Hello,

We supply network and test equipment to small server rooms and workshops. Our customers keep asking for a 9U, 19 inch, four-post open frame rack whose depth they can set themselves. We expect to sell about 2,000 a year. It is a middle-priced product: cost matters, but it must not feel flimsy.

The gear follows EIA-310 / IEC 60297: panels 482.6 mm wide, 450 mm clear between the rails, hole columns 465.1 mm apart, and 9.5 mm square holes for M6 cage nuts made for sheet about 2 mm thick. The gear needs 650 to 900 mm between front and rear rail faces, in steps of 30 mm or less.

Loaded with batteries and servers, the rack stands still with 500 kg in it. It is also rolled about with up to 80 kg, and must then stand level on floors that are 10 mm out. A 30 kg server may be drawn right out on slides, and the rack must not tip; M8 floor fixings are allowed.

At its shallowest, with everything that sticks out, it should go into a space 850 wide, 750 deep and 650 high. It ships flat in a carton no longer than 700 mm, weighs under 25 kg, and is put together by the buyer with ordinary hand tools.

At each corner we need to guide a bundle of cables about 25 mm thick, each cable up to 8 mm, pulling with 40 N. Upright power strips hang on a button with a 16 mm head and an 8 mm neck. The site's earth lead has an M6 ring lug, and the whole metal frame must be bonded to it. Use is indoors and dry.

The maker is a general sheet-metal firm with cutting, pressing, machining, welding, tube work and painting, and the usual outside suppliers of castings, extrusions, mouldings and hardware.

Regards

**Design reasoning**

**What the loads ask**

500 kg on four posts is 500 × 9.81 / 4 = 1,226 N a post. On an uneven floor two diagonal supports can carry everything: with a 21 kg rack, 521 / 2 = 260 kg each. Rolling with 80 kg is far lighter, 101 kg in all. Standing and rolling are therefore separate cases, and can have separate supports.

An open frame also has to resist sway. I assume a 200 N push at the top, fore and aft.

**Getting from 650 to 900 mm**

Fixed beams lose at once. For 900 mm between rail faces they would be about 920 mm long, too long for the carton and for the 750 mm space.

A two-piece telescoping beam would work. Two pieces of 595 mm still overlap by 270 mm at that depth. But one half must fit inside the other, so the front and rear corners would need different ends.

I choose three pieces: two identical ends sliding on a hidden centre. It costs a second joint in every beam, but one end piece serves all eight corners.

Each end is 297.6 mm long and the centre 564 mm. Holes every 25.4 mm give nine steps at each end, so the rail faces stand 576.4 to 1,033.6 mm apart. Four M8 bolts hold each overlap, except at the last step, where only two find a nut. The brief's 900 mm needs about 13 steps, shared as seven and six, so it always has four.

With nothing to stop it, a beam could be pulled right apart, and part of the frame could fall on someone. An M4 screw through a flange of each end therefore runs in a slot in the centre, and catches it 1 mm past the last step. A 200 N pull on one screw is 23 MPa of shear.

The centre is 56.8 mm high in a 58 mm channel. Four coats of 0.1 mm leave 0.8 mm to slide in. Ticks on the centre, read through windows in the ends, let the buyer set all four beams alike.

**Posts that locate the gear**

Each post is one folding of 2 mm steel, which suits the cage nuts. It has a 60 mm side with a return lip, a 50 mm face, a step, and a rail set back 11.8 mm. A separate bolted-on rail would add a joint in the dimension that matters most, the opening.

The steps do a second job. The crown of the base bracket and the lower return of the top bracket end in shoulders 495.6 mm apart, and the posts' steps are 496 mm apart. The 0.2 mm a side is room for two coats. Tightening the frame therefore cannot pull the 451.5 mm opening shut.

**Corners instead of braces**

A diagonal brace along the side would need a new length at every depth. The corners take the sway instead. Each beam end lies in the angle of its post. Two M8 bolts 35 mm apart draw its tab to the face, and one M8 screw at right angles draws its web to the side.

With 434 mm between beam centres, the 200 N push gives 200 × 434 / 8 = 10.9 N·m a corner. On fully lowered feet the lower corners also take 50 N over the 134 mm down to the floor, 6.7 N·m more. That makes 17.6 N·m, or about 500 N on each of the two bolts.

The nuts are welded on, because a loose nut could not be held inside the beam. A toothed washer under all 56 M8 bolts and screws locks them and bites into metal for the earth bond. The M6 earth screws are in the inner walls of the bases.

**Feet for standing, wheels for rolling**

Castors that could stand under the full load would need 260 kg each, and would still not level the rack. I buy four 300 kg M10 levelling feet and four swivel castors with 50 mm wheels, rated 60 kg, two of them braked.

The castors sit under the posts. The feet stand 90 mm further in, where a brake pedal sweeping a 79 mm radius passes the lock nut by about 2 mm. The castors are ordered with that radius as a limit. Each foot moves down 30 mm with its thread fully engaged: 4 mm to the floor and 26 mm beyond.

Setting the feet inboard bends the base, so it is a hat section 63 mm high. With the lever taken to the post's outer side, 1,226 × 128 = 157 N·m. The section modulus at the foot is about 7,200 mm³, which gives 22 MPa on level feet.

The rail face is also 8.2 mm outside the line of the feet, so each corner tries to roll the base with about 10 N·m. The base's inner wall runs on under the lower beam as a seat and stops that.

The castor's holes fall in the hat's open mouth or on its bend, so a 3 mm plate bridges the flanges. A 6 mm tapped plate, welded between the hat's walls, takes each foot.

**Cables, strips and floor rods**

A nylon loop on each post has 57 × 32 mm inside, less 7 mm at the screw boss, and a 9 mm gap for pushing cables in one by one. A keyhole, 18 mm over a 9 mm slot, takes the power strip's button. It lies 45 mm below the loop, which sits high on the post: with the loop 51 mm below the keyhole instead, a strip could reach only about 34 mm down from its button. Each base has two 9 mm holes in its outer flange for M8 floor rods.

**Processes at 2,000 racks a year**

- **Posts:** 4,000 of each hand are turret punched and folded. One square tool makes all 27 rail holes, and the machine also presses in the lines between units.
- **Brackets and beam centres:** these have few holes, so they are laser cut and folded without tooling of their own. Flanges that end part-way need relief slots.
- **Beam ends:** 16,000 a year with 34 openings each is 544,000 holes, which pays for a progressive die. The die leaves the channel open and the brake closes it, with its punch between the lips. The stop screw's hole is then tapped.
- **Castor and foot plates:** 8,000 of each are blanked in compound dies, then drilled.
- **Hooks:** 8,000 are moulded in glass-filled nylon.
- **Finish:** all steel sheet is powder coated after welding and stud setting, with threads masked. On posts and brackets the washer seats are masked too.

**Order of assembly**

The factory welds in nuts and foot plates, sets the studs and coats. The buyer then:

1. slides two ends onto each centre, fits their stop screws and bolts both ends at the same tick;
2. joins posts and beams into two side frames with the side screws;
3. adds base and top brackets, pushes the posts to the shoulders, squares the frame and tightens the corner bolts;
4. fits the earth screws, castors, feet and hooks.

To change the depth later, he unloads the rack, frees one end of all four beams, slides, bolts up again, and only then frees the other end.

**Check against the brief**

- **Rail depth and steps:** met, 576.4 to 1,033.6 mm in steps of 25.4 mm.
- **19 inch interface:** met as drawn, with columns at 465.1 mm, 451.5 mm clear and 496 mm between the steps for panels. Cage nuts are to be tried in coated holes.
- **Space:** met. The rack is 734 mm wide over the hooks and 577 mm high, or 603 mm on fully lowered feet. It is 657 mm deep, or 720 mm with both brake pedals pressed and pointing outward.
- **Carton:** met; the longest pieces are 600 mm.
- **Mass:** met by estimate, 21 kg.
- **500 kg standing:** to be tested. The foot's rating covers 260 kg. At 600 kg each of two feet would carry 310 kg, above its 300, so the rack is rated for 500 kg. The relief slots beside the base's shoulders are the place to watch.
- **80 kg rolling:** to be tested. Three wheels sharing equally carry 34 kg each, but if a stiff frame rocks on two, they see 50 kg. That would overload 40 kg castors, so these are rated 60 kg, and the rack is rated for 80 kg on its wheels.
- **Floor 10 mm out:** met, with 26 mm of travel past the floor.
- **30 kg server drawn out:** missed when the rack stands free. With a 650 mm deep unit, an otherwise empty rack at its shallowest tips at about 21 × 280 / 333 = 18 kg. It must be tied down through the anchor holes, and that fixing is to be tested.
- **Cables and power strip:** the sizes are met. A strip may reach 39 mm above its button, where it would meet the hook as it is hung, and 313 mm below, where the lower side screw begins. Whether your strips keep within that, and the cables clear the strip, is to be checked. The 40 N pull is to be tested, with 50 N for margin.
- **Earth bond:** to be measured.
- **Hand tools:** met, with spanners, a hexagon key and a cross-head screwdriver.
- **Not flimsy:** not shown. The sway under the 200 N push, with the give of the 2 mm tabs and the splices, has to be worked out at 900 mm before release, then measured.
- **Indoors and dry:** met; the sheet is powder coated, and only threads and washer seats are left bare.
- **Cost:** not costed. Sheet work, dies, mouldings and bought parts have to be priced before release.

Three weaknesses stay open. The small castors must never carry the full load, so the buyer has to lower the feet first; both ratings are printed on the base. Should a castor give way, feet left 4 mm off the floor catch the rack. Whether your customers can be relied on to lower the feet is a question for you. The last depth step has two bolts a splice. Your 900 mm does not need it, so either its strength is worked out or the centre's slots are shortened to shut it off. The earth points face the rack's middle, so they are best connected before loading; please say whether that suits your sites.

design.py (build123d, millimetres) builds the pieces and their assembly, and ends with product, the parts list, where each made piece names the folder of its shop programs. Its other words: bodies: what moves as one, the first standing still; joins: how the copies of a body hold; joints: a tree, each at 0 in the pose drawn; order: each copy with the way it comes from, and how far; show: about six seconds of the product at work; carries: the load of its use; yearly: how many are made in a year; spec: the ratings, loads, sizes and flows of such a product.

FILE: design.py
"""Four-post open frame rack, 19 inch, 9U, with telescoping depth; drawn at its least depth."""
from math import pi

from build123d import *

# Frame
WIDTH, DEPTH, HEIGHT = 600, 657, 577
T, R = 2, 2  # sheet, and its inside bend radius
BEND = R + T  # from an outer face to the start of the flat
RELIEF, RELIEF_PAST = 2, 1  # slot where a flange ends: its width, and its reach past the bend
CORNER_R = 3
CASTOR_H, PLATE_T = 67, 3
BASE_Z = CASTOR_H + PLATE_T  # posts and base brackets stand on the castor plates
POST_X, POST_Y = WIDTH / 2 - T, 300  # outer corner of a post
M8_HOLE, M6_HOLE, STUD_HOLE = 9, 6.6, 6

# Rails, to EIA-310 and IEC 60297
U, UNITS, U_HOLES = 44.45, 9, (6.35, 22.225, 38.1)
SQUARE, COLUMNS, OPENING, MOUNTING_DEPTH = 9.5, 465.1, 451.5, 576.4
U_START = 65  # above the post's foot
RAIL_ENDS = (U_START - 1, U_START + UNITS * U + 1)
RAIL_SETBACK = POST_Y - MOUNTING_DEPTH / 2
RAIL_EDGE, SQUARE_X = POST_X - OPENING / 2, POST_X - COLUMNS / 2
NICK_D = 4  # marks the middle hole of each U
TICK_L, TICK_W, TICK_DEEP = 16, 0.4, 0.2  # line between two Us, stamped in
TICK_X = SQUARE_X - 3

# Beams
BEAM_H, BEAM_W, BEAM_LIP = 62, 24, 11
BEAM_Z = (38, 472)  # middles, above the post's foot
STEP, STEPS, BOLT_ROWS = 25.4, 10, 35
STROKE = (STEPS - 1) * STEP  # at each end
SEAM = 0.4  # a beam end stops this short of the rack's middle
BEAM_L = POST_Y - T - SEAM
COLUMN_Y = [(i + 0.5) * STEP for i in range(STEPS)]  # from the rack's middle
SCREW_Y = COLUMN_Y[-1] + STEP
WINDOW = (10, 15)
TAB_H, TAB_BOLT_X = 52, 13  # end tab
FLANGE_START = BEND + RELIEF_PAST
LIP_START = 30  # the lips begin here, which lets the welder's electrode in behind the tab
CENTRE_T, CENTRE_R, CENTRE_L = 1.5, 1.5, 564
SLIDE_PLAY = 1.2  # bare; the coats take up to 0.4 of it
CENTRE_H = BEAM_H - 2 * T - SLIDE_PLAY
CENTRE_W = BEAM_W - T - BEND  # its flanges end where the lips' bends begin
LEAD_IN = (30, 4)  # taper at each end of its flanges
CENTRE_NOTCH = (50, 20)  # clears the side screw's nut
STOP_D, STOP_X, STOP_Y = 4, 13, 7  # screw in a beam end's flange that keeps the beam from being pulled apart; y from the rack's middle
STOP_SLOT, STOP_PLAY = 7, 1  # it runs in a slot in the centre: the slot's width, and the travel past the last step
INDEX_L, INDEX_W, INDEX_DEEP = (6, 12), 0.9, 0.3  # depth scale, read in a beam end's innermost window: ticks beside printed numbers
INDEX = [(s * y, INDEX_L[i in (0, STEPS // 2, STEPS - 1)]) for i, y in enumerate(COLUMN_Y) for s in (-1, 1)]  # long at steps 0, 5 and 9, the last

# Posts
POST_L = HEIGHT - BEND - BASE_Z
POST_FACE, POST_SIDE, POST_LIP = 50, 60, 22
END_STEP, END_SIDE = RAIL_SETBACK - R - RELIEF_PAST, 42  # what is left of the step at the brackets, and of the side at the beams
LIP_ENDS = (BEAM_Z[0] + BEAM_H / 2 + 2, BEAM_Z[1] - BEAM_H / 2 - 2)
BOLT_X = T + TAB_BOLT_X
BOLT_Z = [z + s * BOLT_ROWS / 2 for z in BEAM_Z for s in (-1, 1)]
HOOK_Y, HOOK_Z = POST_SIDE / 2, LIP_ENDS[1] - 24  # just below the upper beam, so that a power strip can hang under the hook
RING_R, RING_HOLES, RING_HOLE = 15, 8, 5
KEY_Z, KEY_D, KEY_SLOT, KEY_DROP = HOOK_Z - 45, 18, 9, 11

# Brackets
SHOULDER_PLAY = 0.2  # two coats: the posts' steps bear on the brackets' shoulders, which set the rails' width
SPAN = 2 * (POST_X - POST_FACE - SHOULDER_PLAY)  # from shoulder to shoulder
TOP_H, TOP_FLANGE, TOP_RETURN, TOP_EAR_R = 38, 25, 15, 6
TOP_BOLT_Z = BASE_Z + BOLT_Z[-1] - HEIGHT + TOP_H
HAT_H, CASTOR_Y = 63, 280
HAT_W = 52
HAT_OUT = CASTOR_Y - POST_Y - T  # the walls' outer faces, from the line of the castors
HAT_IN, HAT_FLANGES = HAT_OUT + HAT_W, DEPTH - 2 * CASTOR_Y
WALL_END = POST_X - T - BEAM_W - 2  # the inner wall stops short of the beam's lips
SEAT_H, SEAT_R = BEAM_Z[0] - BEAM_H / 2, 6  # and runs on under the beam, which keeps the base from twisting on its feet
EARTH_Z = 30
ANCHOR_Y = -36  # holes for M8 rods into the floor, one by each foot; they hold the rack down when gear is drawn out

# Castors and feet
CASTOR_X, PLATE_L, PLATE_STUDS, CASTOR_STUDS = 260, 80, (58, 78), 45
PLATE_SLOT = 9  # takes up the scatter of the base's four bends
WHEEL_D, WHEEL_W, TRAIL, AXLE_D, FORK_W = 50, 20, 25, 6, 25
CASTOR_TOP, RACE_D, RACE_H, KING_PIN = 60, 36, 11, 8
AXLE = Vector(-TRAIL, 0, WHEEL_D / 2 - CASTOR_H)
PEDAL_PIVOT, PEDAL_REACH, PEDAL_SWING = Vector(-37, 0, -15.5), 78, 15
WHEEL_RIM = (15, 19)  # the centre's rim, inside the tread
FOOT_X, FOOT_LIFT, FOOT_D = 170, 4, 10
PAD_D, PAD_TOP_D, PAD_H, FOOT_HEX_H, STEM_L = 37, 18, 15.5, 6.5, 80
LOCK_NUT_H = 5
FOOT_PLATE_T, WELD_GAP = 6, 0.6
FOOT_PLATE_X, FOOT_PLATE_NECK = (-20, 120), (62, 12)  # from the foot; the neck (start, depth) passes the post and stiffens the seat
FOOT_PLATE_Y = (HAT_OUT + T + WELD_GAP, HAT_IN - T)  # it lies against the inner wall; the outer weld bridges the bends' scatter
NECK_Y = FOOT_PLATE_Y[0] + FOOT_PLATE_NECK[1]
FOOT_PLATE_OUTLINE = [(FOOT_PLATE_X[0], FOOT_PLATE_Y[0]), (FOOT_PLATE_NECK[0], FOOT_PLATE_Y[0]), (sum(FOOT_PLATE_NECK), NECK_Y),
                      (FOOT_PLATE_X[1], NECK_Y), (FOOT_PLATE_X[1], FOOT_PLATE_Y[1]), (FOOT_PLATE_X[0], FOOT_PLATE_Y[1])]

# Fasteners
WELD_NUTS = {6: (10, 5), 8: (14, 6.5)}  # DIN 928: across flats, height
WASHERS = {6: (11, 0.7), 8: (15, 0.8)}  # DIN 6798 A: outside, thickness

# Cable hook
HOOK_REACH, HOOK_W, HOOK_H, HOOK_WALL, HOOK_R = 69, 40, 8.5, 4, 7
HOOK_GAP, HOOK_GAP_Y = 9, 4.5
HOOK_BASE, HOOK_DRAFT = (8, 46, 11), 1
HOOK_POCKET, POCKET_WEB = (3, 41), 2.5
BOSS_D, BOSS_L, PILOT_D, PEG_D, PEG_L = 8.6, 15, (3.4, 3.7), 4.4, 2.5

# Sheet sections, by their mid-lines
M = T / 2
POST_LINE = [(POST_LIP, POST_SIDE - M), (M, POST_SIDE - M), (M, M), (POST_FACE - M, M),
             (POST_FACE - M, RAIL_SETBACK + M), (RAIL_EDGE, RAIL_SETBACK + M)]
TOP_LINE = [(TOP_RETURN, M), (M, M), (M, TOP_H - M), (TOP_FLANGE, TOP_H - M)]
HAT_LINE = [(-HAT_FLANGES / 2, M), (HAT_OUT + M, M), (HAT_OUT + M, HAT_H - M),
            (HAT_IN - M, HAT_H - M), (HAT_IN - M, M), (HAT_FLANGES / 2, M)]
BEAM_LINE = [(BEAM_W - M, BEAM_LIP - BEAM_H / 2), (BEAM_W - M, M - BEAM_H / 2), (M, M - BEAM_H / 2),
             (M, BEAM_H / 2 - M), (BEAM_W - M, BEAM_H / 2 - M), (BEAM_W - M, BEAM_H / 2 - BEAM_LIP)]
TAB_LINE = [(BEAM_W, M), (M, M), (M, 2 * FLANGE_START)]
CENTRE_LINE = [(CENTRE_W, (CENTRE_T - CENTRE_H) / 2), (CENTRE_T / 2, (CENTRE_T - CENTRE_H) / 2),
               (CENTRE_T / 2, (CENTRE_H - CENTRE_T) / 2), (CENTRE_W, (CENTRE_H - CENTRE_T) / 2)]
LOW = (Align.MIN, Align.MIN, Align.MIN)
UP = (Align.CENTER, Align.CENTER, Align.MIN)
DOWN = (Align.CENTER, Align.CENTER, Align.MAX)


def section(mid_line, t=T, r=R):
    """The cross-section of a folded sheet."""
    with BuildSketch() as sketch:
        with BuildLine():
            FilletPolyline(*mid_line, radius=r + t / 2)
        trace(line_width=t)
    return sketch.sketch


def make_left_post():
    """Origin at the foot of the outer corner; the face runs along x, the side along y."""
    with BuildPart() as post:
        extrude(section(POST_LINE), amount=POST_L, dir=(0, 0, 1))
        for x, y, ends in ((POST_FACE - T, END_STEP, RAIL_ENDS), (0, END_SIDE, LIP_ENDS)):  # room for brackets and beams
            with Locations((x, y, ends[0] - POST_L), (x, y, ends[1])):
                Box(RAIL_EDGE, POST_SIDE, POST_L, align=LOW, mode=Mode.SUBTRACT)
        with BuildSketch(Plane.XZ):
            with Locations(*[(BOLT_X, z) for z in BOLT_Z]):
                Circle(M8_HOLE / 2)
            with Locations(*[(SQUARE_X, U_START + u * U + z) for u in range(UNITS) for z in U_HOLES]):
                Rectangle(SQUARE, SQUARE)
            with Locations(*[(SQUARE_X - SQUARE / 2, U_START + (u + 0.5) * U) for u in range(UNITS)]):
                Circle(NICK_D / 2)
        extrude(amount=-RAIL_SETBACK - T, mode=Mode.SUBTRACT)
        with BuildSketch(Plane.XZ.offset(-RAIL_SETBACK)):
            with Locations(*[(TICK_X, U_START + u * U) for u in range(1, UNITS)]):
                Rectangle(TICK_L, TICK_W)
        extrude(amount=-TICK_DEEP, mode=Mode.SUBTRACT)
        with BuildSketch(Plane.YZ):
            with Locations(*[(POST_Y - SCREW_Y, z) for z in BEAM_Z]):
                Circle(M8_HOLE / 2)
            with Locations((HOOK_Y, HOOK_Z)):
                Circle(RING_HOLE / 2)
                with PolarLocations(RING_R, RING_HOLES):
                    Circle(RING_HOLE / 2)
            with Locations((HOOK_Y, KEY_Z)):  # keyhole for a power strip's button
                Circle(KEY_D / 2)
            with Locations((HOOK_Y, KEY_Z - KEY_DROP / 2)):
                SlotCenterToCenter(KEY_DROP, KEY_SLOT, rotation=90)
        extrude(amount=T, mode=Mode.SUBTRACT)
    return post.part


def make_right_post():
    with BuildPart() as post:
        add(make_left_post())
        mirror(about=Plane.YZ, mode=Mode.REPLACE)
    return post.part


def make_top_bracket():
    """Origin at the middle of the face's lower outer edge."""
    with BuildPart() as bracket:
        with BuildSketch(Plane.YZ):
            add(section(TOP_LINE))
        extrude(amount=WIDTH / 2)
        with Locations((SPAN / 2, 0, 0)):  # the return ends in a shoulder for the post
            Box(WIDTH, TOP_RETURN, BEND + RELIEF_PAST, align=LOW, mode=Mode.SUBTRACT)
        with BuildSketch(Plane.XZ) as ear:
            with Locations((SPAN / 2 + RELIEF, 0)):
                Rectangle((WIDTH - SPAN) / 2 - RELIEF, TOP_H / 2, align=Align.MIN)
            fillet(ear.vertices().group_by(Axis.X)[-1].sort_by(Axis.Y)[0], TOP_EAR_R)
        extrude(amount=-T)
        with BuildSketch(Plane.XZ):
            with Locations((POST_X - BOLT_X, TOP_BOLT_Z)):
                Circle(M8_HOLE / 2)
        extrude(amount=-T, mode=Mode.SUBTRACT)
        fillet(bracket.edges().filter_by(Axis.Z).group_by(Axis.Y)[-1].sort_by(Axis.X)[-1], CORNER_R)
        mirror(about=Plane.YZ)
    return bracket.part


def make_base_bracket():
    """A hat section; origin midway between its castors, the outer wall toward -y."""
    with BuildPart() as bracket:
        with BuildSketch(Plane.YZ):
            add(section(HAT_LINE))
        extrude(amount=WIDTH / 2)
        with Locations((SPAN / 2, HAT_OUT, HAT_H - BEND - RELIEF_PAST)):  # the crown ends in a shoulder for the post
            Box(WIDTH, HAT_W, HAT_H, align=LOW, mode=Mode.SUBTRACT)
        with BuildSketch(Plane.XZ.offset(-HAT_IN)):  # seat for the beam
            with Locations((WALL_END, SEAT_H)):
                RectangleRounded(WIDTH, 2 * HAT_H, SEAT_R, align=Align.MIN)
        extrude(amount=T, mode=Mode.SUBTRACT)
        with BuildSketch(Plane.XZ.offset(-HAT_OUT)) as ear:
            with Locations((SPAN / 2 + RELIEF, HAT_H / 2)):
                Rectangle((WIDTH - SPAN) / 2 - RELIEF, HAT_H / 2, align=Align.MIN)
            fillet(ear.vertices().group_by(Axis.X)[-1].sort_by(Axis.Y)[-1], CORNER_R)
        extrude(amount=-T)
        with BuildSketch(Plane.XZ.offset(-HAT_OUT)):
            with Locations(*[(POST_X - BOLT_X, z) for z in BOLT_Z[:2]]):
                Circle(M8_HOLE / 2)
        extrude(amount=-T, mode=Mode.SUBTRACT)
        with Locations((CASTOR_X, 0, 0)), GridLocations(*PLATE_STUDS, 2, 2):
            Cylinder(STUD_HOLE / 2, T, align=UP, mode=Mode.SUBTRACT)
        with Locations((FOOT_X, ANCHOR_Y, 0)):
            Cylinder(M8_HOLE / 2, T, align=UP, mode=Mode.SUBTRACT)
        tips = bracket.edges().filter_by(Axis.Z).group_by(Axis.X)[-1].sort_by(Axis.Y)
        fillet([tips[0], tips[-1]], CORNER_R)
        mirror(about=Plane.YZ)
        with BuildSketch(Plane.XZ.offset(-HAT_IN)):  # earth point
            with Locations((0, EARTH_Z)):
                Circle(M6_HOLE / 2)
        extrude(amount=T, mode=Mode.SUBTRACT)
    return bracket.part


def make_beam_end():
    """A lipped channel along y; origin at mid-height, where the outer faces of web and tab meet."""
    with BuildPart() as beam:
        with BuildSketch(Plane.XZ.offset(-BEAM_L)):
            add(section(BEAM_LINE))
        extrude(amount=BEAM_L - FLANGE_START)
        with Locations((BEAM_W - FLANGE_START, 0, -BEAM_H / 2)):
            Box(BEAM_W, LIP_START, BEAM_H, align=LOW, mode=Mode.SUBTRACT)
        extrude(section(TAB_LINE), amount=TAB_H / 2, both=True)
        with BuildSketch(Plane.YZ):
            with Locations(*[(POST_Y - T - y, 0) for y in COLUMN_Y]):
                Rectangle(*WINDOW)
                with GridLocations(0, BOLT_ROWS, 1, 2):
                    Circle(M8_HOLE / 2)
            with Locations((POST_Y - T - SCREW_Y, 0)):
                Circle(M8_HOLE / 2)
        extrude(amount=T, mode=Mode.SUBTRACT)
        with BuildSketch(Plane.XZ):
            with Locations((TAB_BOLT_X, 0)), GridLocations(0, BOLT_ROWS, 1, 2):
                Circle(M8_HOLE / 2)
        extrude(amount=-T, mode=Mode.SUBTRACT)
        with Locations((STOP_X, POST_Y - T - STOP_Y, BEAM_H / 2)):  # tapped for the stop screw
            Cylinder(STOP_D / 2, T, align=DOWN, mode=Mode.SUBTRACT)
    return beam.part


def make_beam_centre():
    """A channel along y that nests in two beam ends; origin at the middle of the web's outer face."""
    with BuildPart() as centre:
        with BuildSketch(Plane.XZ):
            add(section(CENTRE_LINE, CENTRE_T, CENTRE_R))
        extrude(amount=CENTRE_L / 2, both=True)
        with BuildSketch(Plane.YZ):
            with Locations(*[(s * y, 0) for s in (-1, 1) for y in COLUMN_Y[-2:]]), GridLocations(0, BOLT_ROWS, 1, 2):
                Circle(M8_HOLE / 2)
            with GridLocations(CENTRE_L, 0, 2, 1):
                SlotOverall(*CENTRE_NOTCH)
        extrude(amount=CENTRE_T, mode=Mode.SUBTRACT)
        with BuildSketch():
            Polygon((CENTRE_W, CENTRE_L / 2 - LEAD_IN[0]), (CENTRE_W, CENTRE_L / 2), (CENTRE_W - LEAD_IN[1], CENTRE_L / 2), align=None)
            mirror(about=Plane.XZ)
        extrude(amount=CENTRE_H, both=True, mode=Mode.SUBTRACT)
        for side in (-1, 1):  # slots for the stop screws, one in each flange
            with BuildSketch():
                with Locations((STOP_X - T, side * (STOP_Y + STROKE / 2))):
                    SlotOverall(STROKE + STOP_D + 2 * STOP_PLAY, STOP_SLOT, rotation=90)
            extrude(amount=-side * CENTRE_H, mode=Mode.SUBTRACT)
        with BuildSketch(Plane.YZ):
            for y, length in INDEX:
                with Locations((y, 0)):
                    Rectangle(INDEX_W, length)
        extrude(amount=INDEX_DEEP, mode=Mode.SUBTRACT)
    return centre.part


def make_castor_plate():
    """Bridges the flanges of a base bracket and carries a castor on four studs."""
    with BuildPart() as plate:
        with BuildSketch():
            RectangleRounded(PLATE_L, HAT_FLANGES, CORNER_R)
            with GridLocations(*PLATE_STUDS, 2, 2):
                SlotOverall(PLATE_SLOT, M6_HOLE, rotation=90, mode=Mode.SUBTRACT)
            with GridLocations(CASTOR_STUDS, CASTOR_STUDS, 2, 2):
                Circle(STUD_HOLE / 2, mode=Mode.SUBTRACT)
        extrude(amount=PLATE_T)
    return plate.part


def make_foot_plate():
    """Tapped for a foot. It lies flush with a base bracket's flanges, clear of the beam, and is welded in the grooves of their bends."""
    with BuildPart() as plate:
        with BuildSketch() as sketch:
            Polygon(*FOOT_PLATE_OUTLINE, align=None)
            fillet(sketch.vertices(), CORNER_R)
            Circle(FOOT_D / 2, mode=Mode.SUBTRACT)
        extrude(amount=FOOT_PLATE_T)
    return plate.part


def make_cable_hook():
    """An open loop that reaches along -x; origin at the middle of its seat."""
    with BuildPart() as hook:
        with BuildSketch():
            RectangleRounded(2 * HOOK_REACH, HOOK_W, HOOK_R)
            with Locations((1 - HOOK_BASE[0], 0)):
                RectangleRounded(HOOK_REACH - HOOK_WALL - HOOK_BASE[0] + 1, HOOK_W - 2 * HOOK_WALL, HOOK_R - HOOK_WALL,
                                 align=(Align.MAX, Align.CENTER), mode=Mode.SUBTRACT)
            with Locations((-HOOK_REACH, HOOK_GAP_Y)):
                Rectangle(HOOK_REACH, HOOK_GAP, mode=Mode.SUBTRACT)
            split(bisect_by=Plane.YZ.offset(-1), keep=Keep.BOTTOM)
        extrude(amount=HOOK_H / 2, taper=HOOK_DRAFT)
        with BuildSketch():
            RectangleRounded(*HOOK_BASE[:2], 1, align=(Align.MAX, Align.CENTER))
        extrude(amount=HOOK_BASE[2] / 2, taper=HOOK_DRAFT)
        with BuildSketch(Plane.XY.offset(HOOK_BASE[2] / 2)):
            with Locations((-HOOK_BASE[0] / 2, 0)):
                RectangleRounded(*HOOK_POCKET, 1)
        extrude(amount=(POCKET_WEB - HOOK_BASE[2]) / 2, taper=HOOK_DRAFT, mode=Mode.SUBTRACT)
        fillet(hook.edges().filter_by_position(Axis.Z, POCKET_WEB / 2 - 0.01, POCKET_WEB / 2 + 0.01), 0.7)
        mirror(about=Plane.XY)
        with BuildSketch(Plane.YZ.offset(-BOSS_L)):
            Circle(BOSS_D / 2)
        extrude(amount=BOSS_L - 1)
        with BuildSketch(Plane.YZ.offset(PEG_L)), GridLocations(2 * RING_R, 0, 2, 1):
            Circle(PEG_D / 2)
        extrude(amount=-PEG_L - 1)
        with Locations(Plane.YZ):
            Cone(PILOT_D[0] / 2, PILOT_D[1] / 2, BOSS_L, align=DOWN, mode=Mode.SUBTRACT)
    return hook.part


def make_castor_top():
    """Bought castor: origin on the plate's top, on the swivel axis; the wheel trails toward -x."""
    with BuildPart() as top:
        with BuildSketch():
            RectangleRounded(CASTOR_TOP, CASTOR_TOP, 5)
            with GridLocations(CASTOR_STUDS, CASTOR_STUDS, 2, 2):
                Circle(M6_HOLE / 2, mode=Mode.SUBTRACT)
        extrude(amount=-T)
        with Locations((0, 0, -T)):
            Cone(RACE_D / 2 - 2, RACE_D / 2, 3, align=DOWN)  # upper race
        Cylinder(KING_PIN / 2, RACE_H + T + 0.1, align=DOWN)  # king pin and its head
        with Locations((0, 0, -RACE_H - T - 0.1)):
            Cylinder(KING_PIN / 2 + 2, 2, align=DOWN)
    return top.part


def make_castor_fork(brake=False):
    with BuildPart() as fork:
        with BuildSketch(Plane.XZ):
            with Locations((AXLE.X, AXLE.Z)):
                Circle(7)
            with Locations((AXLE.X + 9, AXLE.Z + 2)):
                Circle(8)
            with Locations((RACE_D / 2 - 6, -RACE_H)):
                Rectangle(TRAIL + RACE_D / 2 + 1, 6, align=Align.MAX)
            make_hull()
            if brake:  # cheeks for the pedal
                with Locations((PEDAL_PIVOT.X + 4, PEDAL_PIVOT.Z - 1)):
                    RectangleRounded(22, 12, 3)
        extrude(amount=FORK_W / 2 + T, both=True)
        with Locations((0, 0, -RACE_H - T)):
            Box(3 * WHEEL_D, FORK_W, WHEEL_D, align=DOWN, mode=Mode.SUBTRACT)
        with Locations((-TRAIL - WHEEL_D / 2 - 3, 0, 0)):
            Box(WHEEL_D, FORK_W, WHEEL_D, mode=Mode.SUBTRACT)
        with Locations((0, 0, -RACE_H - T)):
            Cylinder(RACE_D / 2, RACE_H - 3.1, align=UP)  # lower race
        Hole(KING_PIN / 2 + 0.1)
        with BuildSketch(Plane.XZ), Locations((AXLE.X, AXLE.Z)):
            Circle(AXLE_D / 2)
        extrude(amount=FORK_W / 2, both=True)
        for side in (-1, 1):  # the axle's head and nut
            with BuildSketch(Plane.XZ.offset(side * (FORK_W / 2 + T))), Locations((AXLE.X, AXLE.Z)):
                RegularPolygon(5, 6, major_radius=False)
            extrude(amount=side * 4)
        if brake:
            with BuildSketch(Plane.XZ), Locations((PEDAL_PIVOT.X, PEDAL_PIVOT.Z)):
                Circle(2)
            extrude(amount=FORK_W / 2 + T + 1, both=True)
    return fork.part

def make_castor_wheel():
    with BuildPart() as wheel:
        with Locations(Location(AXLE, (90, 0, 0))):
            Cylinder(WHEEL_D / 2, WHEEL_W)
            fillet(wheel.edges().filter_by(GeomType.CIRCLE), 3)
            with Locations((0, 0, -WHEEL_W / 2), (0, 0, WHEEL_W / 2)):
                Cylinder(WHEEL_RIM[1], 1, mode=Mode.SUBTRACT)
                Cylinder(WHEEL_RIM[0], 6, mode=Mode.SUBTRACT)
            Cylinder(7, FORK_W - 0.4)
            Hole(AXLE_D / 2 + 0.1)
    return wheel.part


def make_brake_pedal():
    shoe_r = 2
    on_tread = AXLE + Vector(WHEEL_D / 2 + shoe_r, 0, 0).rotate(Axis.Y, -135)
    shoe = PEDAL_PIVOT + (on_tread - PEDAL_PIVOT).rotate(Axis.Y, PEDAL_SWING)
    with BuildPart() as pedal:
        with BuildSketch(Plane.XZ):
            with Locations((PEDAL_PIVOT.X, PEDAL_PIVOT.Z)):
                Circle(3.5)
            with Locations((shoe.X, shoe.Z), (18 - PEDAL_REACH, -13.5)):
                Circle(shoe_r)
            make_hull()
            with Locations((17 - PEDAL_REACH, -9)):
                RectangleRounded(6, 14, 1.5)
            with Locations((10 - PEDAL_REACH, -2.8)):  # toe plate
                Rectangle(20, 1.6)
            with Locations((PEDAL_PIVOT.X, PEDAL_PIVOT.Z)):
                Circle(2.1, mode=Mode.SUBTRACT)
        extrude(amount=FORK_W / 2 - 0.3, both=True)
    return pedal.part

def make_foot_stem():
    """Bought levelling foot; origin on the pad's underside."""
    with BuildPart() as stem:
        with Locations((0, 0, 4)):
            Cylinder(FOOT_D / 2, PAD_H + FOOT_HEX_H + STEM_L - 4, align=UP)
        chamfer(stem.edges().sort_by(Axis.Z)[-1], 0.9)
        with BuildSketch(Plane.XY.offset(PAD_H)):
            RegularPolygon(8, 6, major_radius=False)
        extrude(amount=FOOT_HEX_H)
    return stem.part


def make_foot_pad():
    with BuildPart() as pad:
        Cone(PAD_D / 2, PAD_TOP_D / 2, PAD_H, align=UP)
        with Locations((0, 0, PAD_H)):
            Hole(FOOT_D / 2, PAD_H - 4)
    return pad.part


def make_hexagon(across, height):
    """A chamfered hexagon that stands on z = 0."""
    with BuildPart() as hexagon:
        with BuildSketch():
            RegularPolygon(across / 2, 6, major_radius=False)
        extrude(amount=height)
        Cone(across / 2 + 1.7 * height, across / 2 - 0.2, height, align=UP, mode=Mode.INTERSECT)
    return hexagon.part


def make_bolt(length):
    """ISO 4017 M8."""
    with BuildPart() as bolt:
        add(make_hexagon(13, 5.3))
        Cylinder(4, length, align=DOWN)
    return bolt.part


def make_screw(d, length, head_d, head_h, socket=None):
    """A button head with a hexagon socket (ISO 7380), or a pan head with a cross recess (ISO 7045, or for plastics)."""
    with BuildPart() as screw:
        Cylinder(head_d / 2, head_h, align=UP)
        fillet(screw.edges().sort_by(Axis.Z)[-1], 0.8 * head_h)
        Cylinder(d / 2, length, align=DOWN)
        with BuildSketch(Plane.XY.offset(head_h)):
            if socket:
                RegularPolygon(socket / 2, 6, major_radius=False)
            else:
                with PolarLocations(0, 2, angular_range=180):
                    Rectangle(d, d / 5)
        extrude(amount=-0.6 * head_h, mode=Mode.SUBTRACT)
    return screw.part


def make_weld_nut(d):
    with BuildPart() as nut:
        Box(WELD_NUTS[d][0], *WELD_NUTS[d], align=UP)
        chamfer(nut.edges().filter_by(Axis.Z), d / 5)
        Hole(d / 2)
    return nut.part


def make_nut(d, across, height, flange_d=None):
    with BuildPart() as nut:
        add(make_hexagon(across, height))
        if flange_d:
            Cylinder(flange_d / 2, 1.1, align=UP)
        Hole(d / 2)
    return nut.part


def make_stud():
    """Flush self-clinching stud M6 x 12."""
    with BuildPart() as stud:
        Cylinder(STUD_HOLE / 2, 12, align=UP)  # its ribbed head, sunk into the sheet, is left out
        chamfer(stud.edges().sort_by(Axis.Z)[-1], 0.6)
    return stud.part


def make_toothed_washer(d):
    """DIN 6798 A, pressed flat."""
    outside, thickness = WASHERS[d]
    with BuildPart() as washer:
        with BuildSketch():
            Circle(outside / 2)
            Circle(d / 2 + 0.2, mode=Mode.SUBTRACT)
            with PolarLocations(outside / 2, 12):
                Rectangle(2, 0.8, mode=Mode.SUBTRACT)
        extrude(amount=thickness)
    return washer.part


# Places. Corners count front left, front right, rear right, rear left; lower ones before upper ones.
CORNERS = [(-1, -1), (1, -1), (1, 1), (-1, 1)]
ENDS = [Rot(0, 0, 0), Rot(0, 0, 180)]  # front, rear
FLIP, TO_X, TO_Y = Rot(180, 0, 0), Rot(0, 90, 0), Rot(-90, 0, 0)  # z turned down, to x, to y
TURNS = [Rot(0, 0, 0), Rot(0, 180, 0), Rot(0, 0, 180), Rot(180, 0, 0)]  # x and y point inward from each corner
ROWS = (-BOLT_ROWS / 2, BOLT_ROWS / 2)
BEAM_ENDS = [Pos(sx * (POST_X - T), sy * (POST_Y - T), BASE_Z + z) * turn for z in BEAM_Z for (sx, sy), turn in zip(CORNERS, TURNS)]
CENTRES = [end * Pos(2 * T - POST_X, 0, BASE_Z + z) for z in BEAM_Z for end in ENDS]
BEAM_BOLTS = [at * Pos(0, POST_Y - T - y, z) * TO_X * FLIP for at in BEAM_ENDS for y in COLUMN_Y[-2:] for z in ROWS]
TAB_NUTS = [at * Pos(TAB_BOLT_X, T, z) * TO_Y for at in BEAM_ENDS for z in ROWS]
SIDE_NUTS = [at * Pos(T, POST_Y - T - SCREW_Y, 0) * TO_X for at in BEAM_ENDS]
SIDE_SCREWS = [at * Pos(0, 0, -2 * T) * FLIP for at in SIDE_NUTS]
STOP_SCREWS = [at * Pos(STOP_X, POST_Y - T - STOP_Y, BEAM_H / 2) for at in BEAM_ENDS]
ON_WASHER = {d: Pos(0, 0, thickness) for d, (_, thickness) in WASHERS.items()}
BASES = [end * Pos(0, -CASTOR_Y, BASE_Z) for end in ENDS]
EARTHS = [at * Pos(0, HAT_IN, EARTH_Z) * TO_Y for at in BASES]
HOOKS = [Pos(sx * POST_X, sy * (POST_Y - HOOK_Y), BASE_Z + HOOK_Z) * Rot(0, 90 + 90 * sx, 0) for sx, sy in CORNERS]
CASTORS = [Pos(sx * CASTOR_X, sy * CASTOR_Y, CASTOR_H) * Rot(0, 0, 90 + 90 * sx) for sx, sy in CORNERS]
BRAKED, PLAIN = CASTORS[0::2], CASTORS[1::2]
FEET = [Pos(sx * FOOT_X, sy * CASTOR_Y, 0) * ENDS[sy > 0] for sx, sy in CORNERS]
FOOT_PLATES = [at * Pos(0, 0, BASE_Z) * hand for at, hand in zip(FEET, [Pos(0, 0, FOOT_PLATE_T) * Rot(0, 180, 0), Pos()] * 2)]
PLATE_GRID = GridLocations(*PLATE_STUDS, 2, 2).locations
CASTOR_GRID = GridLocations(CASTOR_STUDS, CASTOR_STUDS, 2, 2).locations


def corner_bolt(nut):
    """A corner bolt clamps tab, post and bracket; the third from the floor lies below the top bracket."""
    sheets = 2 if abs(nut.position.Z - BASE_Z - BOLT_Z[2]) < 1 else 3
    return nut * Pos(0, 0, -sheets * T) * FLIP


if __name__ == "__main__":
    left_post, right_post, top_bracket, base_bracket = make_left_post(), make_right_post(), make_top_bracket(), make_base_bracket()
    beam_end, beam_centre, cable_hook = make_beam_end(), make_beam_centre(), make_cable_hook()
    castor_plate, foot_plate, stem, pad = make_castor_plate(), make_foot_plate(), make_foot_stem(), make_foot_pad()
    castor_top, wheel, pedal = make_castor_top(), make_castor_wheel(), make_brake_pedal()
    fork, brake_fork = make_castor_fork(), make_castor_fork(brake=True)
    short_bolt, bolt, side_screw, stud = make_bolt(12), make_bolt(16), make_screw(8, 12, 14, 4.4, socket=5), make_stud()
    hook_screw, earth_screw, stop_screw = make_screw(4.2, 16, 8, 3.5), make_screw(6, 10, 12, 4.6), make_screw(STOP_D, 6, 8, 3.1)
    weld_nut, washer = {d: make_weld_nut(d) for d in WELD_NUTS}, {d: make_toothed_washer(d) for d in WASHERS}
    flange_nut, lock_nut = make_nut(6, 10, 6, 14.2), make_nut(FOOT_D, 16, LOCK_NUT_H)
    assembly = Compound(children=[
        *[end * Pos(-POST_X, -POST_Y, BASE_Z) * left_post for end in ENDS],  # Left post
        *[end * Pos(POST_X, -POST_Y, BASE_Z) * right_post for end in ENDS],  # Right post
        *[end * Pos(0, -POST_Y - T, HEIGHT - TOP_H) * top_bracket for end in ENDS],  # Top bracket
        *[at * base_bracket for at in BASES],  # Base bracket
        *[at * beam_end for at in BEAM_ENDS],  # Beam end
        *[at * beam_centre for at in CENTRES],  # Beam centre
        *[at * washer[8] for at in BEAM_BOLTS],  # Beam washer
        *[at * ON_WASHER[8] * short_bolt for at in BEAM_BOLTS],  # Beam bolt
        *[at * FLIP * Pos(0, 0, T + CENTRE_T) * weld_nut[8] for at in BEAM_BOLTS],  # Centre nut
        *[at * weld_nut[8] for at in TAB_NUTS],  # Tab nut
        *[at * weld_nut[8] for at in SIDE_NUTS],  # Side nut
        *[corner_bolt(at) * washer[8] for at in TAB_NUTS],  # Corner washer
        *[corner_bolt(at) * ON_WASHER[8] * bolt for at in TAB_NUTS],  # Corner bolt
        *[at * washer[8] for at in SIDE_SCREWS],  # Side washer
        *[at * ON_WASHER[8] * side_screw for at in SIDE_SCREWS],  # Side screw
        *[at * stop_screw for at in STOP_SCREWS],  # Stop screw
        *[at * cable_hook for at in HOOKS],  # Cable hook
        *[at * Pos(T, 0, 0) * TO_X * hook_screw for at in HOOKS],  # Hook screw
        *[at * castor_plate for at in CASTORS],  # Castor plate
        *[at * spot * Pos(0, 0, PLATE_T + T) * FLIP * stud for at in CASTORS for spot in PLATE_GRID],  # Base stud
        *[at * spot * FLIP * flange_nut for at in CASTORS for spot in PLATE_GRID],  # Plate nut
        *[at * spot * Pos(0, 0, PLATE_T) * FLIP * stud for at in CASTORS for spot in CASTOR_GRID],  # Castor stud
        *[at * spot * Pos(0, 0, -T) * FLIP * flange_nut for at in CASTORS for spot in CASTOR_GRID],  # Castor nut
        *[at * castor_top for at in PLAIN],  # Castor top
        *[at * fork for at in PLAIN],  # Castor fork
        *[at * wheel for at in PLAIN],  # Castor wheel
        *[at * castor_top for at in BRAKED],  # Brake castor top
        *[at * brake_fork for at in BRAKED],  # Brake castor fork
        *[at * wheel for at in BRAKED],  # Brake castor wheel
        *[at * pedal for at in BRAKED],  # Brake pedal
        *[at * foot_plate for at in FOOT_PLATES],  # Foot plate
        *[at * Pos(0, 0, BASE_Z) * FLIP * lock_nut for at in FEET],  # Lock nut
        *[at * Pos(0, 0, FOOT_LIFT) * stem for at in FEET],  # Foot stem
        *[at * Pos(0, 0, FOOT_LIFT) * pad for at in FEET],  # Foot pad
        *[at * Pos(0, 0, -T) * FLIP * weld_nut[6] for at in EARTHS],  # Earth nut
        *[at * washer[6] for at in EARTHS],  # Toothed washer
        *[at * ON_WASHER[6] * earth_screw for at in EARTHS],  # Earth screw
    ])


# The product: pieces, joints and order of assembly
def copies(piece, numbers):
    """Names of copies, by their places counted from 0."""
    return [f"{piece}-{i + 1}" for i in numbers]


def each(piece, owners, count):
    """Names of the copies that belong to some owners, count to each."""
    return copies(piece, [count * i + k for i in owners for k in range(count)])


def way(place, axis=(0, 0, 1)):
    """A place's own axis in the product's frame."""
    return [round(v) for v in (place * Pos(axis)).position - place.position]


def put(names, side, travel):
    return {"put": names, "from": side, "travel": travel}


def made(folder, material="steel DC01", finish="#2b2b2d paint"):
    return {"folder": folder, "material": material, "finish": finish}


def weld_nut_entry(d, pitch):
    """Bought bare, and coated with its piece while its thread is masked."""
    return {"bought": f"square weld nut M{d}, DIN 928", "material": "steel", "finish": "#2b2b2d paint", "grams": round(d ** 3 / 75, 1),
            "threads": [{"male": False, "d": d, "pitch": pitch, "from": [0, 0, 0], "to": [0, 0, WELD_NUTS[d][1]]}]}


def unit(name, material, finish, grams):
    return {"bought": name, "material": material, "finish": finish, "grams": grams}


BLACK, DOWNWARD, UPWARD = "blackened steel", [0, 0, -1], [0, 0, 1]
RATED_KG, OWN_KG, CASTOR_KG = 500, 21, 60  # the rack's rating holds on its feet
ROLLING_KG = 80  # on its wheels, of which two may carry everything on an uneven floor; both ratings are printed on the base
CASTOR = f"black swivel castor, wheel 50 x 20, 67 high, holes 45 x 45, {CASTOR_KG} kg"
BRAKE_CASTOR = CASTOR + f", with brake, pedal within {PEDAL_REACH + 1} of the swivel axis"
FOOT = "levelling foot, fixed base M10 x 80, base 37, 300 kg"  # ratings of castor and foot are what is ordered
FLANGE_NUT = {**unit("serrated flange nut M6, class 8, zinc plated, DIN 6923", "steel, class 8", BLACK, 3.8),
              "threads": [{"male": False, "d": 6, "pitch": 1, "from": [0, 0, 0], "to": [0, 0, 6]}]}
STUD = {"bought": "STUD M6x12", "finish": "#2b2b2d paint"}  # clinched into the bare, drilled sheet, and coated with it while its thread is masked
# Under every frame screw a toothed washer locks it and bonds the piece to earth: post, side screw, beam end, corner bolt, base, earth screw.
# Those on posts and brackets lie on bare seats; those on the beams, whose place changes, cut through the coat. All are plated black zinc
FRAME_WASHER = unit("toothed lock washer 8.4, DIN 6798 A, black zinc plated", "spring steel", BLACK, 0.8)
POSTS = ["Left post-1", "Right post-1", "Left post-2", "Right post-2"]
KINDS = ["Brake castor", "Castor"] * 2
BOLT_OUT, BOLT_PITCH, FOOT_PITCH = 12 * 360, 1.25, 1.5
FOOT_TRAVEL, FOOT_OUT = 30, 48  # down: with the plate's thread still fully engaged, and until the stem is out of the base
FOOT_UP = BASE_Z + HAT_H - T - FOOT_LIFT - PAD_H - FOOT_HEX_H - STEM_L  # until the stem meets the crown
FOOT_SET = FOOT_LIFT + 5  # down to the floor, and on until the wheels hang free
FOOT_TURN, OUT_TURN, UP_TURN, SET_TURN = (mm / FOOT_PITCH * 360 for mm in (FOOT_TRAVEL, FOOT_OUT, FOOT_UP, FOOT_SET))
LOCK_TURN = (BASE_Z - LOCK_NUT_H - FOOT_LIFT - PAD_H - FOOT_HEX_H) / FOOT_PITCH * 360  # down to the foot's hexagon
SHOWN_STROKE = STROKE - STEP  # the last setting that takes all four bolts
FRONT, REAR = (0, 1), (2, 3)


def castor(corner, part):
    return f"{KINDS[corner]} {part}-{corner // 2 + 1}"


def beams(corners):
    return [i + 4 * level for level in (0, 1) for i in corners]


def centre_of(beam):
    return 2 * (beam // 4) + (CORNERS[beam % 4][0] > 0)


def end_frame(n, corners):
    """All that moves with one end of the rack."""
    return ([POSTS[i] for i in corners] + [castor(i, "top") for i in corners]
            + [f"{piece}-{n + 1}" for piece in ("Top bracket", "Base bracket", "Earth nut", "Toothed washer", "Earth screw")]
            + [c for piece in ("Beam end", "Side nut", "Side washer", "Side screw", "Stop screw") for c in copies(piece, beams(corners))]
            + [c for piece in ("Tab nut", "Corner washer", "Corner bolt") for c in each(piece, beams(corners), 2)]
            + [c for piece in ("Cable hook", "Hook screw", "Castor plate", "Foot plate") for c in copies(piece, corners)]
            + [c for piece in ("Base stud", "Plate nut", "Castor stud", "Castor nut") for c in each(piece, corners, 4)])


def bolts_out(corners, turn=BOLT_OUT):
    return {name: turn for name in each("bolt", beams(corners), 4)}


def draw_out(corners, slides, rolled):
    """With one end's bolts out, the rear frame rolls back; the other end's bolts keep the centres in step."""
    return [{"move": {**bolts_out(corners), **{f"swivel-{i + 1}": -90 * (-1) ** i for i in REAR}}, "seconds": 0.6},
            {"move": {**dict.fromkeys(slides, SHOWN_STROKE), **{f"wheel-{i + 1}": rolled / (pi * WHEEL_D) * 360 for i in REAR}}, "seconds": 1.3},
            {"move": bolts_out(corners, 0), "seconds": 0.5}]


bodies = {"front": end_frame(0, FRONT), "rear": end_frame(1, REAR)}
joints, joins, order = [], [], []

# Depth, set one end at a time: with that end's sixteen bolts out, the centres slide in its beam ends, and are bolted again at a whole step.
FRONT_SLIDES = copies("front depth", range(4))
for k, at in enumerate(CENTRES):
    front, rear = ([i for i in beams(corners) if centre_of(i) == k][0] for corners in (FRONT, REAR))
    bodies[f"centre-{k + 1}"] = [f"Beam centre-{k + 1}", *each("Centre nut", (front, rear), 4)]
    slide = {"type": "slide", "at": at.position, "axis": [0, 1, 0], "range": [0, STROKE + STOP_PLAY]}  # as far as the stop screws
    joints.append({"name": FRONT_SLIDES[k], "on": "front", "moves": f"centre-{k + 1}", **slide,
                   "after": {**bolts_out(range(4)), **({FRONT_SLIDES[0]: STROKE} if k else {})},
                   "holds_by": [each("Beam washer", [front], 4)[0], f"Beam end-{front + 1}"]})
    if k == 0:  # the rear frame slides on all four, and is listed on the first
        joints.append({"name": "rear depth", "on": "centre-1", "moves": "rear", **slide, "after": bolts_out(REAR),
                       "holds_by": [each("Beam washer", [rear], 4)[0], f"Beam end-{rear + 1}"]})
for i, at in enumerate(BEAM_BOLTS):
    bolt = f"bolt-{i + 1}"
    bodies[bolt] = [f"Beam bolt-{i + 1}", f"Beam washer-{i + 1}"]
    joints.append({"name": bolt, "type": "screw", "on": f"centre-{centre_of(i // 4) + 1}", "moves": bolt, "at": at.position, "axis": way(at),
                   "pitch": BOLT_PITCH, "range": [0, BOLT_OUT], "comes_out": True})

# Castors and feet. Past the floor the feet lift the rack off its wheels; to fit them or take them out, it is lifted and laid on its side
for i, at in enumerate(CASTORS):
    n, frame = i + 1, "front" if i in FRONT else "rear"
    bodies |= {f"fork-{n}": [castor(i, "fork")], f"wheel-{n}": [castor(i, "wheel")],
               f"foot-{n}": [f"Foot stem-{n}", f"Foot pad-{n}"], f"lock-{n}": [f"Lock nut-{n}"]}
    joints += [
        {"name": f"swivel-{n}", "type": "hinge", "on": frame, "moves": f"fork-{n}", "at": at.position, "axis": UPWARD},
        {"name": f"wheel-{n}", "type": "hinge", "on": f"fork-{n}", "moves": f"wheel-{n}", "at": (at * Pos(AXLE)).position, "axis": way(at, (0, 1, 0))},
        {"name": f"foot-{n}", "type": "screw", "on": frame, "moves": f"foot-{n}", "at": FEET[i].position, "axis": DOWNWARD, "pitch": FOOT_PITCH,
         "range": [-UP_TURN, OUT_TURN], "after": {f"lock-{n}": UP_TURN + 360}, "lifted": True, "comes_out": True,
         "holds_by": [f"Lock nut-{n}", f"Foot plate-{n}"]},
        {"name": f"lock-{n}", "type": "screw", "on": f"foot-{n}", "moves": f"lock-{n}", "at": FEET[i].position, "axis": DOWNWARD, "pitch": FOOT_PITCH,
         "range": [-FOOT_TURN, LOCK_TURN], "after": {f"foot-{n}": FOOT_TURN}, "lifted": True}]
    if at in BRAKED:
        bodies[f"pedal-{n}"] = [f"Brake pedal-{i // 2 + 1}"]
        joints.append({"name": f"brake-{n}", "type": "hinge", "on": f"fork-{n}", "moves": f"pedal-{n}", "at": (at * Pos(PEDAL_PIVOT)).position,
                       "axis": way(at, (0, -1, 0)), "range": [0, PEDAL_SWING], "holds_by": [*bodies[f"pedal-{n}"], castor(i, "fork")]})

# Groups. Before coating, the factory projection-welds the nuts, arc-welds the foot plates and sets the studs; the buyer builds beams, castors and feet.
for i, at in enumerate(BEAM_ENDS):
    end, tab_nuts, side_nut = f"Beam end-{i + 1}", each("Tab nut", [i], 2), f"Side nut-{i + 1}"
    joins += [[nut, end, "weld"] for nut in (*tab_nuts, side_nut)]
    order.append({"group": f"end {i + 1}", "steps": [{"put": [end]}, put([*tab_nuts, side_nut], way(at, (1, 0, 0)), BEAM_W)]})
for k, at in enumerate(CENTRES):
    ends = [i for i in range(8) if centre_of(i) == k]
    centre, nuts = f"Beam centre-{k + 1}", each("Centre nut", ends, 4)
    joins += [[nut, centre, "weld"] for nut in nuts]
    order.append({"group": f"beam {k + 1}", "steps": [
        {"put": [centre]}, put(nuts, way(at, (1, 0, 0)), BEAM_W),
        *[put([f"@end {i + 1}"], [0, CORNERS[i % 4][1], 0], BEAM_L) for i in ends],
        *[put([f"Stop screw-{i + 1}"], way(BEAM_ENDS[i]), 20) for i in ends],
        *[put(each(piece, ends, 4), way(at, (-1, 0, 0)), 20) for piece in ("Beam washer", "Beam bolt")]]})
for i in range(4):
    plate, studs, n = f"Castor plate-{i + 1}", each("Castor stud", [i], 4), i + 1
    joins += [[stud, plate, "press"] for stud in studs] + [[stud, f"Base bracket-{i // 2 + 1}", "press"] for stud in each("Base stud", [i], 4)]
    joins.append([f"Foot plate-{n}", f"Base bracket-{i // 2 + 1}", "weld"])
    order += [
        {"group": f"foot {n}", "steps": [{"put": [f"Foot stem-{n}", f"Foot pad-{n}"]}, put([f"Lock nut-{n}"], UPWARD, STEM_L)]},
        {"group": f"castor {n}", "steps": [
            {"put": [plate]}, put(studs, UPWARD, 15),
            put([castor(i, part) for part in ("top", "fork", "wheel")] + bodies.get(f"pedal-{n}", []), DOWNWARD, 20),
            {"put": each("Castor nut", [i], 4), "path": [[0, 0, -14], [-CORNERS[i][0] * PLATE_L, 0, 0]]}]}]
for n, corners in ((1, FRONT), (2, REAR)):
    joins.append([f"Earth nut-{n}", f"Base bracket-{n}", "weld"])
    order.append({"group": f"base {n}", "steps": [
        {"put": [f"Base bracket-{n}"]}, put([f"Earth nut-{n}"], DOWNWARD, HAT_H),
        put(copies("Foot plate", corners), DOWNWARD, HAT_H), put(each("Base stud", corners, 4), UPWARD, HAT_H + 15)]})

# Then the buyer builds two side frames, joins them with the brackets, and adds earth screws, castors, feet and hooks
for side, (name, front, rear) in enumerate((("left", 0, 3), ("right", 1, 2))):
    order.append({"group": f"{name} side", "steps": [
        {"put": [f"@beam {side + 1}"]}, put([POSTS[front]], [0, -1, 0], POST_SIDE + 10), put([f"@beam {side + 3}"], UPWARD, BEAM_H + 10),
        put([POSTS[rear]], [0, 1, 0], POST_SIDE + 10),
        *[put(copies(piece, beams((front, rear))), [CORNERS[front][0], 0, 0], 20) for piece in ("Side washer", "Side screw")]]})
order += [{"put": ["@left side"]}, put(["@base 1"], DOWNWARD, HAT_H + 10), put(["@base 2"], DOWNWARD, HAT_H + 10), put(["@right side"], UPWARD, HEIGHT)]
for n, corners, sy in ((1, FRONT, -1), (2, REAR, 1)):
    order += [put([f"Top bracket-{n}"], [0, sy, 0], TOP_FLANGE + 10),
              *[put(each(piece, beams(corners), 2), [0, sy, 0], 50) for piece in ("Corner washer", "Corner bolt")],
              put([f"Toothed washer-{n}"], [0, -sy, 0], 20), put([f"Earth screw-{n}"], [0, -sy, 0], 20)]
for i, (sx, sy) in enumerate(CORNERS):
    order += [put([f"@castor {i + 1}"], DOWNWARD, 20), put(each("Plate nut", [i], 4), DOWNWARD, CASTOR_H), put([f"@foot {i + 1}"], DOWNWARD, STEM_L + 30),
              put([f"Cable hook-{i + 1}"], [sx, 0, 0], 20), put([f"Hook screw-{i + 1}"], [-sx, 0, 0], POST_FACE + 30)]

product = {
    "name": "9U four-post open frame rack",
    "yearly": 2000,

    "pieces": {
        "Left post": made("left_post"),
        "Right post": made("right_post"),
        "Top bracket": made("top_bracket"),
        "Base bracket": made("base_bracket", "mild steel S235"),
        "Beam end": made("beam_end"),
        "Beam centre": made("beam_centre"),
        "Castor plate": made("castor_plate", "mild steel S235"),
        "Foot plate": made("foot_plate", "mild steel S235"),
        "Cable hook": made("cable_hook", "PA6-GF30", "#2b2b2d plastic"),
        "Beam bolt": {"bought": "ISO4017 M8x12", "finish": BLACK},
        "Corner bolt": {"bought": "ISO4017 M8x16", "finish": BLACK},
        "Side screw": {"bought": "ISO7380 M8x12", "finish": BLACK},
        "Stop screw": {"bought": "ISO7045 M4x6", "finish": BLACK},
        "Hook screw": {"bought": "TAPPING 4.2x16", "finish": BLACK},
        "Earth screw": {"bought": "ISO7045 M6x10"},
        "Toothed washer": unit("toothed lock washer 6.4, DIN 6798 A", "spring steel", "zinc steel", 0.3),
        "Beam washer": FRAME_WASHER,
        "Corner washer": FRAME_WASHER,
        "Side washer": FRAME_WASHER,
        "Centre nut": weld_nut_entry(8, BOLT_PITCH),
        "Tab nut": weld_nut_entry(8, BOLT_PITCH),
        "Side nut": weld_nut_entry(8, BOLT_PITCH),
        "Earth nut": weld_nut_entry(6, 1),
        "Base stud": STUD,
        "Castor stud": STUD,
        "Plate nut": FLANGE_NUT,
        "Castor nut": FLANGE_NUT,
        "Lock nut": {"bought": "ISO4035 M10", "finish": BLACK},
        "Foot stem": {**unit(FOOT, "zinc steel", BLACK, 68), "threads": [
            {"male": True, "d": FOOT_D, "pitch": FOOT_PITCH, "from": [0, 0, PAD_H + FOOT_HEX_H], "to": [0, 0, PAD_H + FOOT_HEX_H + STEM_L]}]},
        "Foot pad": unit(FOOT, "PA6", "black plastic", 10),
        "Castor top": unit(CASTOR, "zinc steel", BLACK, 86),
        "Castor fork": unit(CASTOR, "zinc steel", BLACK, 93),
        "Castor wheel": unit(CASTOR, "rubber", "black rubber", 33),  # each wheel is a rubber tread on a polypropylene centre
        "Brake castor top": unit(BRAKE_CASTOR, "zinc steel", BLACK, 86),
        "Brake castor fork": unit(BRAKE_CASTOR, "zinc steel", BLACK, 111),
        "Brake castor wheel": unit(BRAKE_CASTOR, "rubber", "black rubber", 33),
        "Brake pedal": unit(BRAKE_CASTOR, "zinc steel", "black lacquer", 26),
    },
    "bodies": bodies, "joins": joins, "joints": joints, "order": order,
    "show": [
        *draw_out(FRONT, FRONT_SLIDES, SHOWN_STROKE), *draw_out(REAR, ["rear depth"], 2 * SHOWN_STROKE),
        {"move": {"brake-1": PEDAL_SWING, "brake-3": PEDAL_SWING, **{f"lock-{n}": 360 for n in range(1, 5)}}, "seconds": 0.5},
        {"move": {f"foot-{n}": SET_TURN for n in range(1, 5)}, "seconds": 0.7},
        {"move": {f"lock-{n}": -SET_TURN for n in range(1, 5)}, "seconds": 0.5}],
    "carries": [{"on": POSTS, "newtons": 4905}],  # the rating, with the feet down
    "spec": {"size": [2 * (POST_X + HOOK_REACH), DEPTH, HEIGHT], "grams": 1000 * OWN_KG, "rated_kg": RATED_KG, "rolling_kg": ROLLING_KG,
             "loads": [{"on": "Cable hook-1", "newtons": 50, "way": DOWNWARD}],
             "mates": [["Left post-1", "rack 19 posts"]]},
}
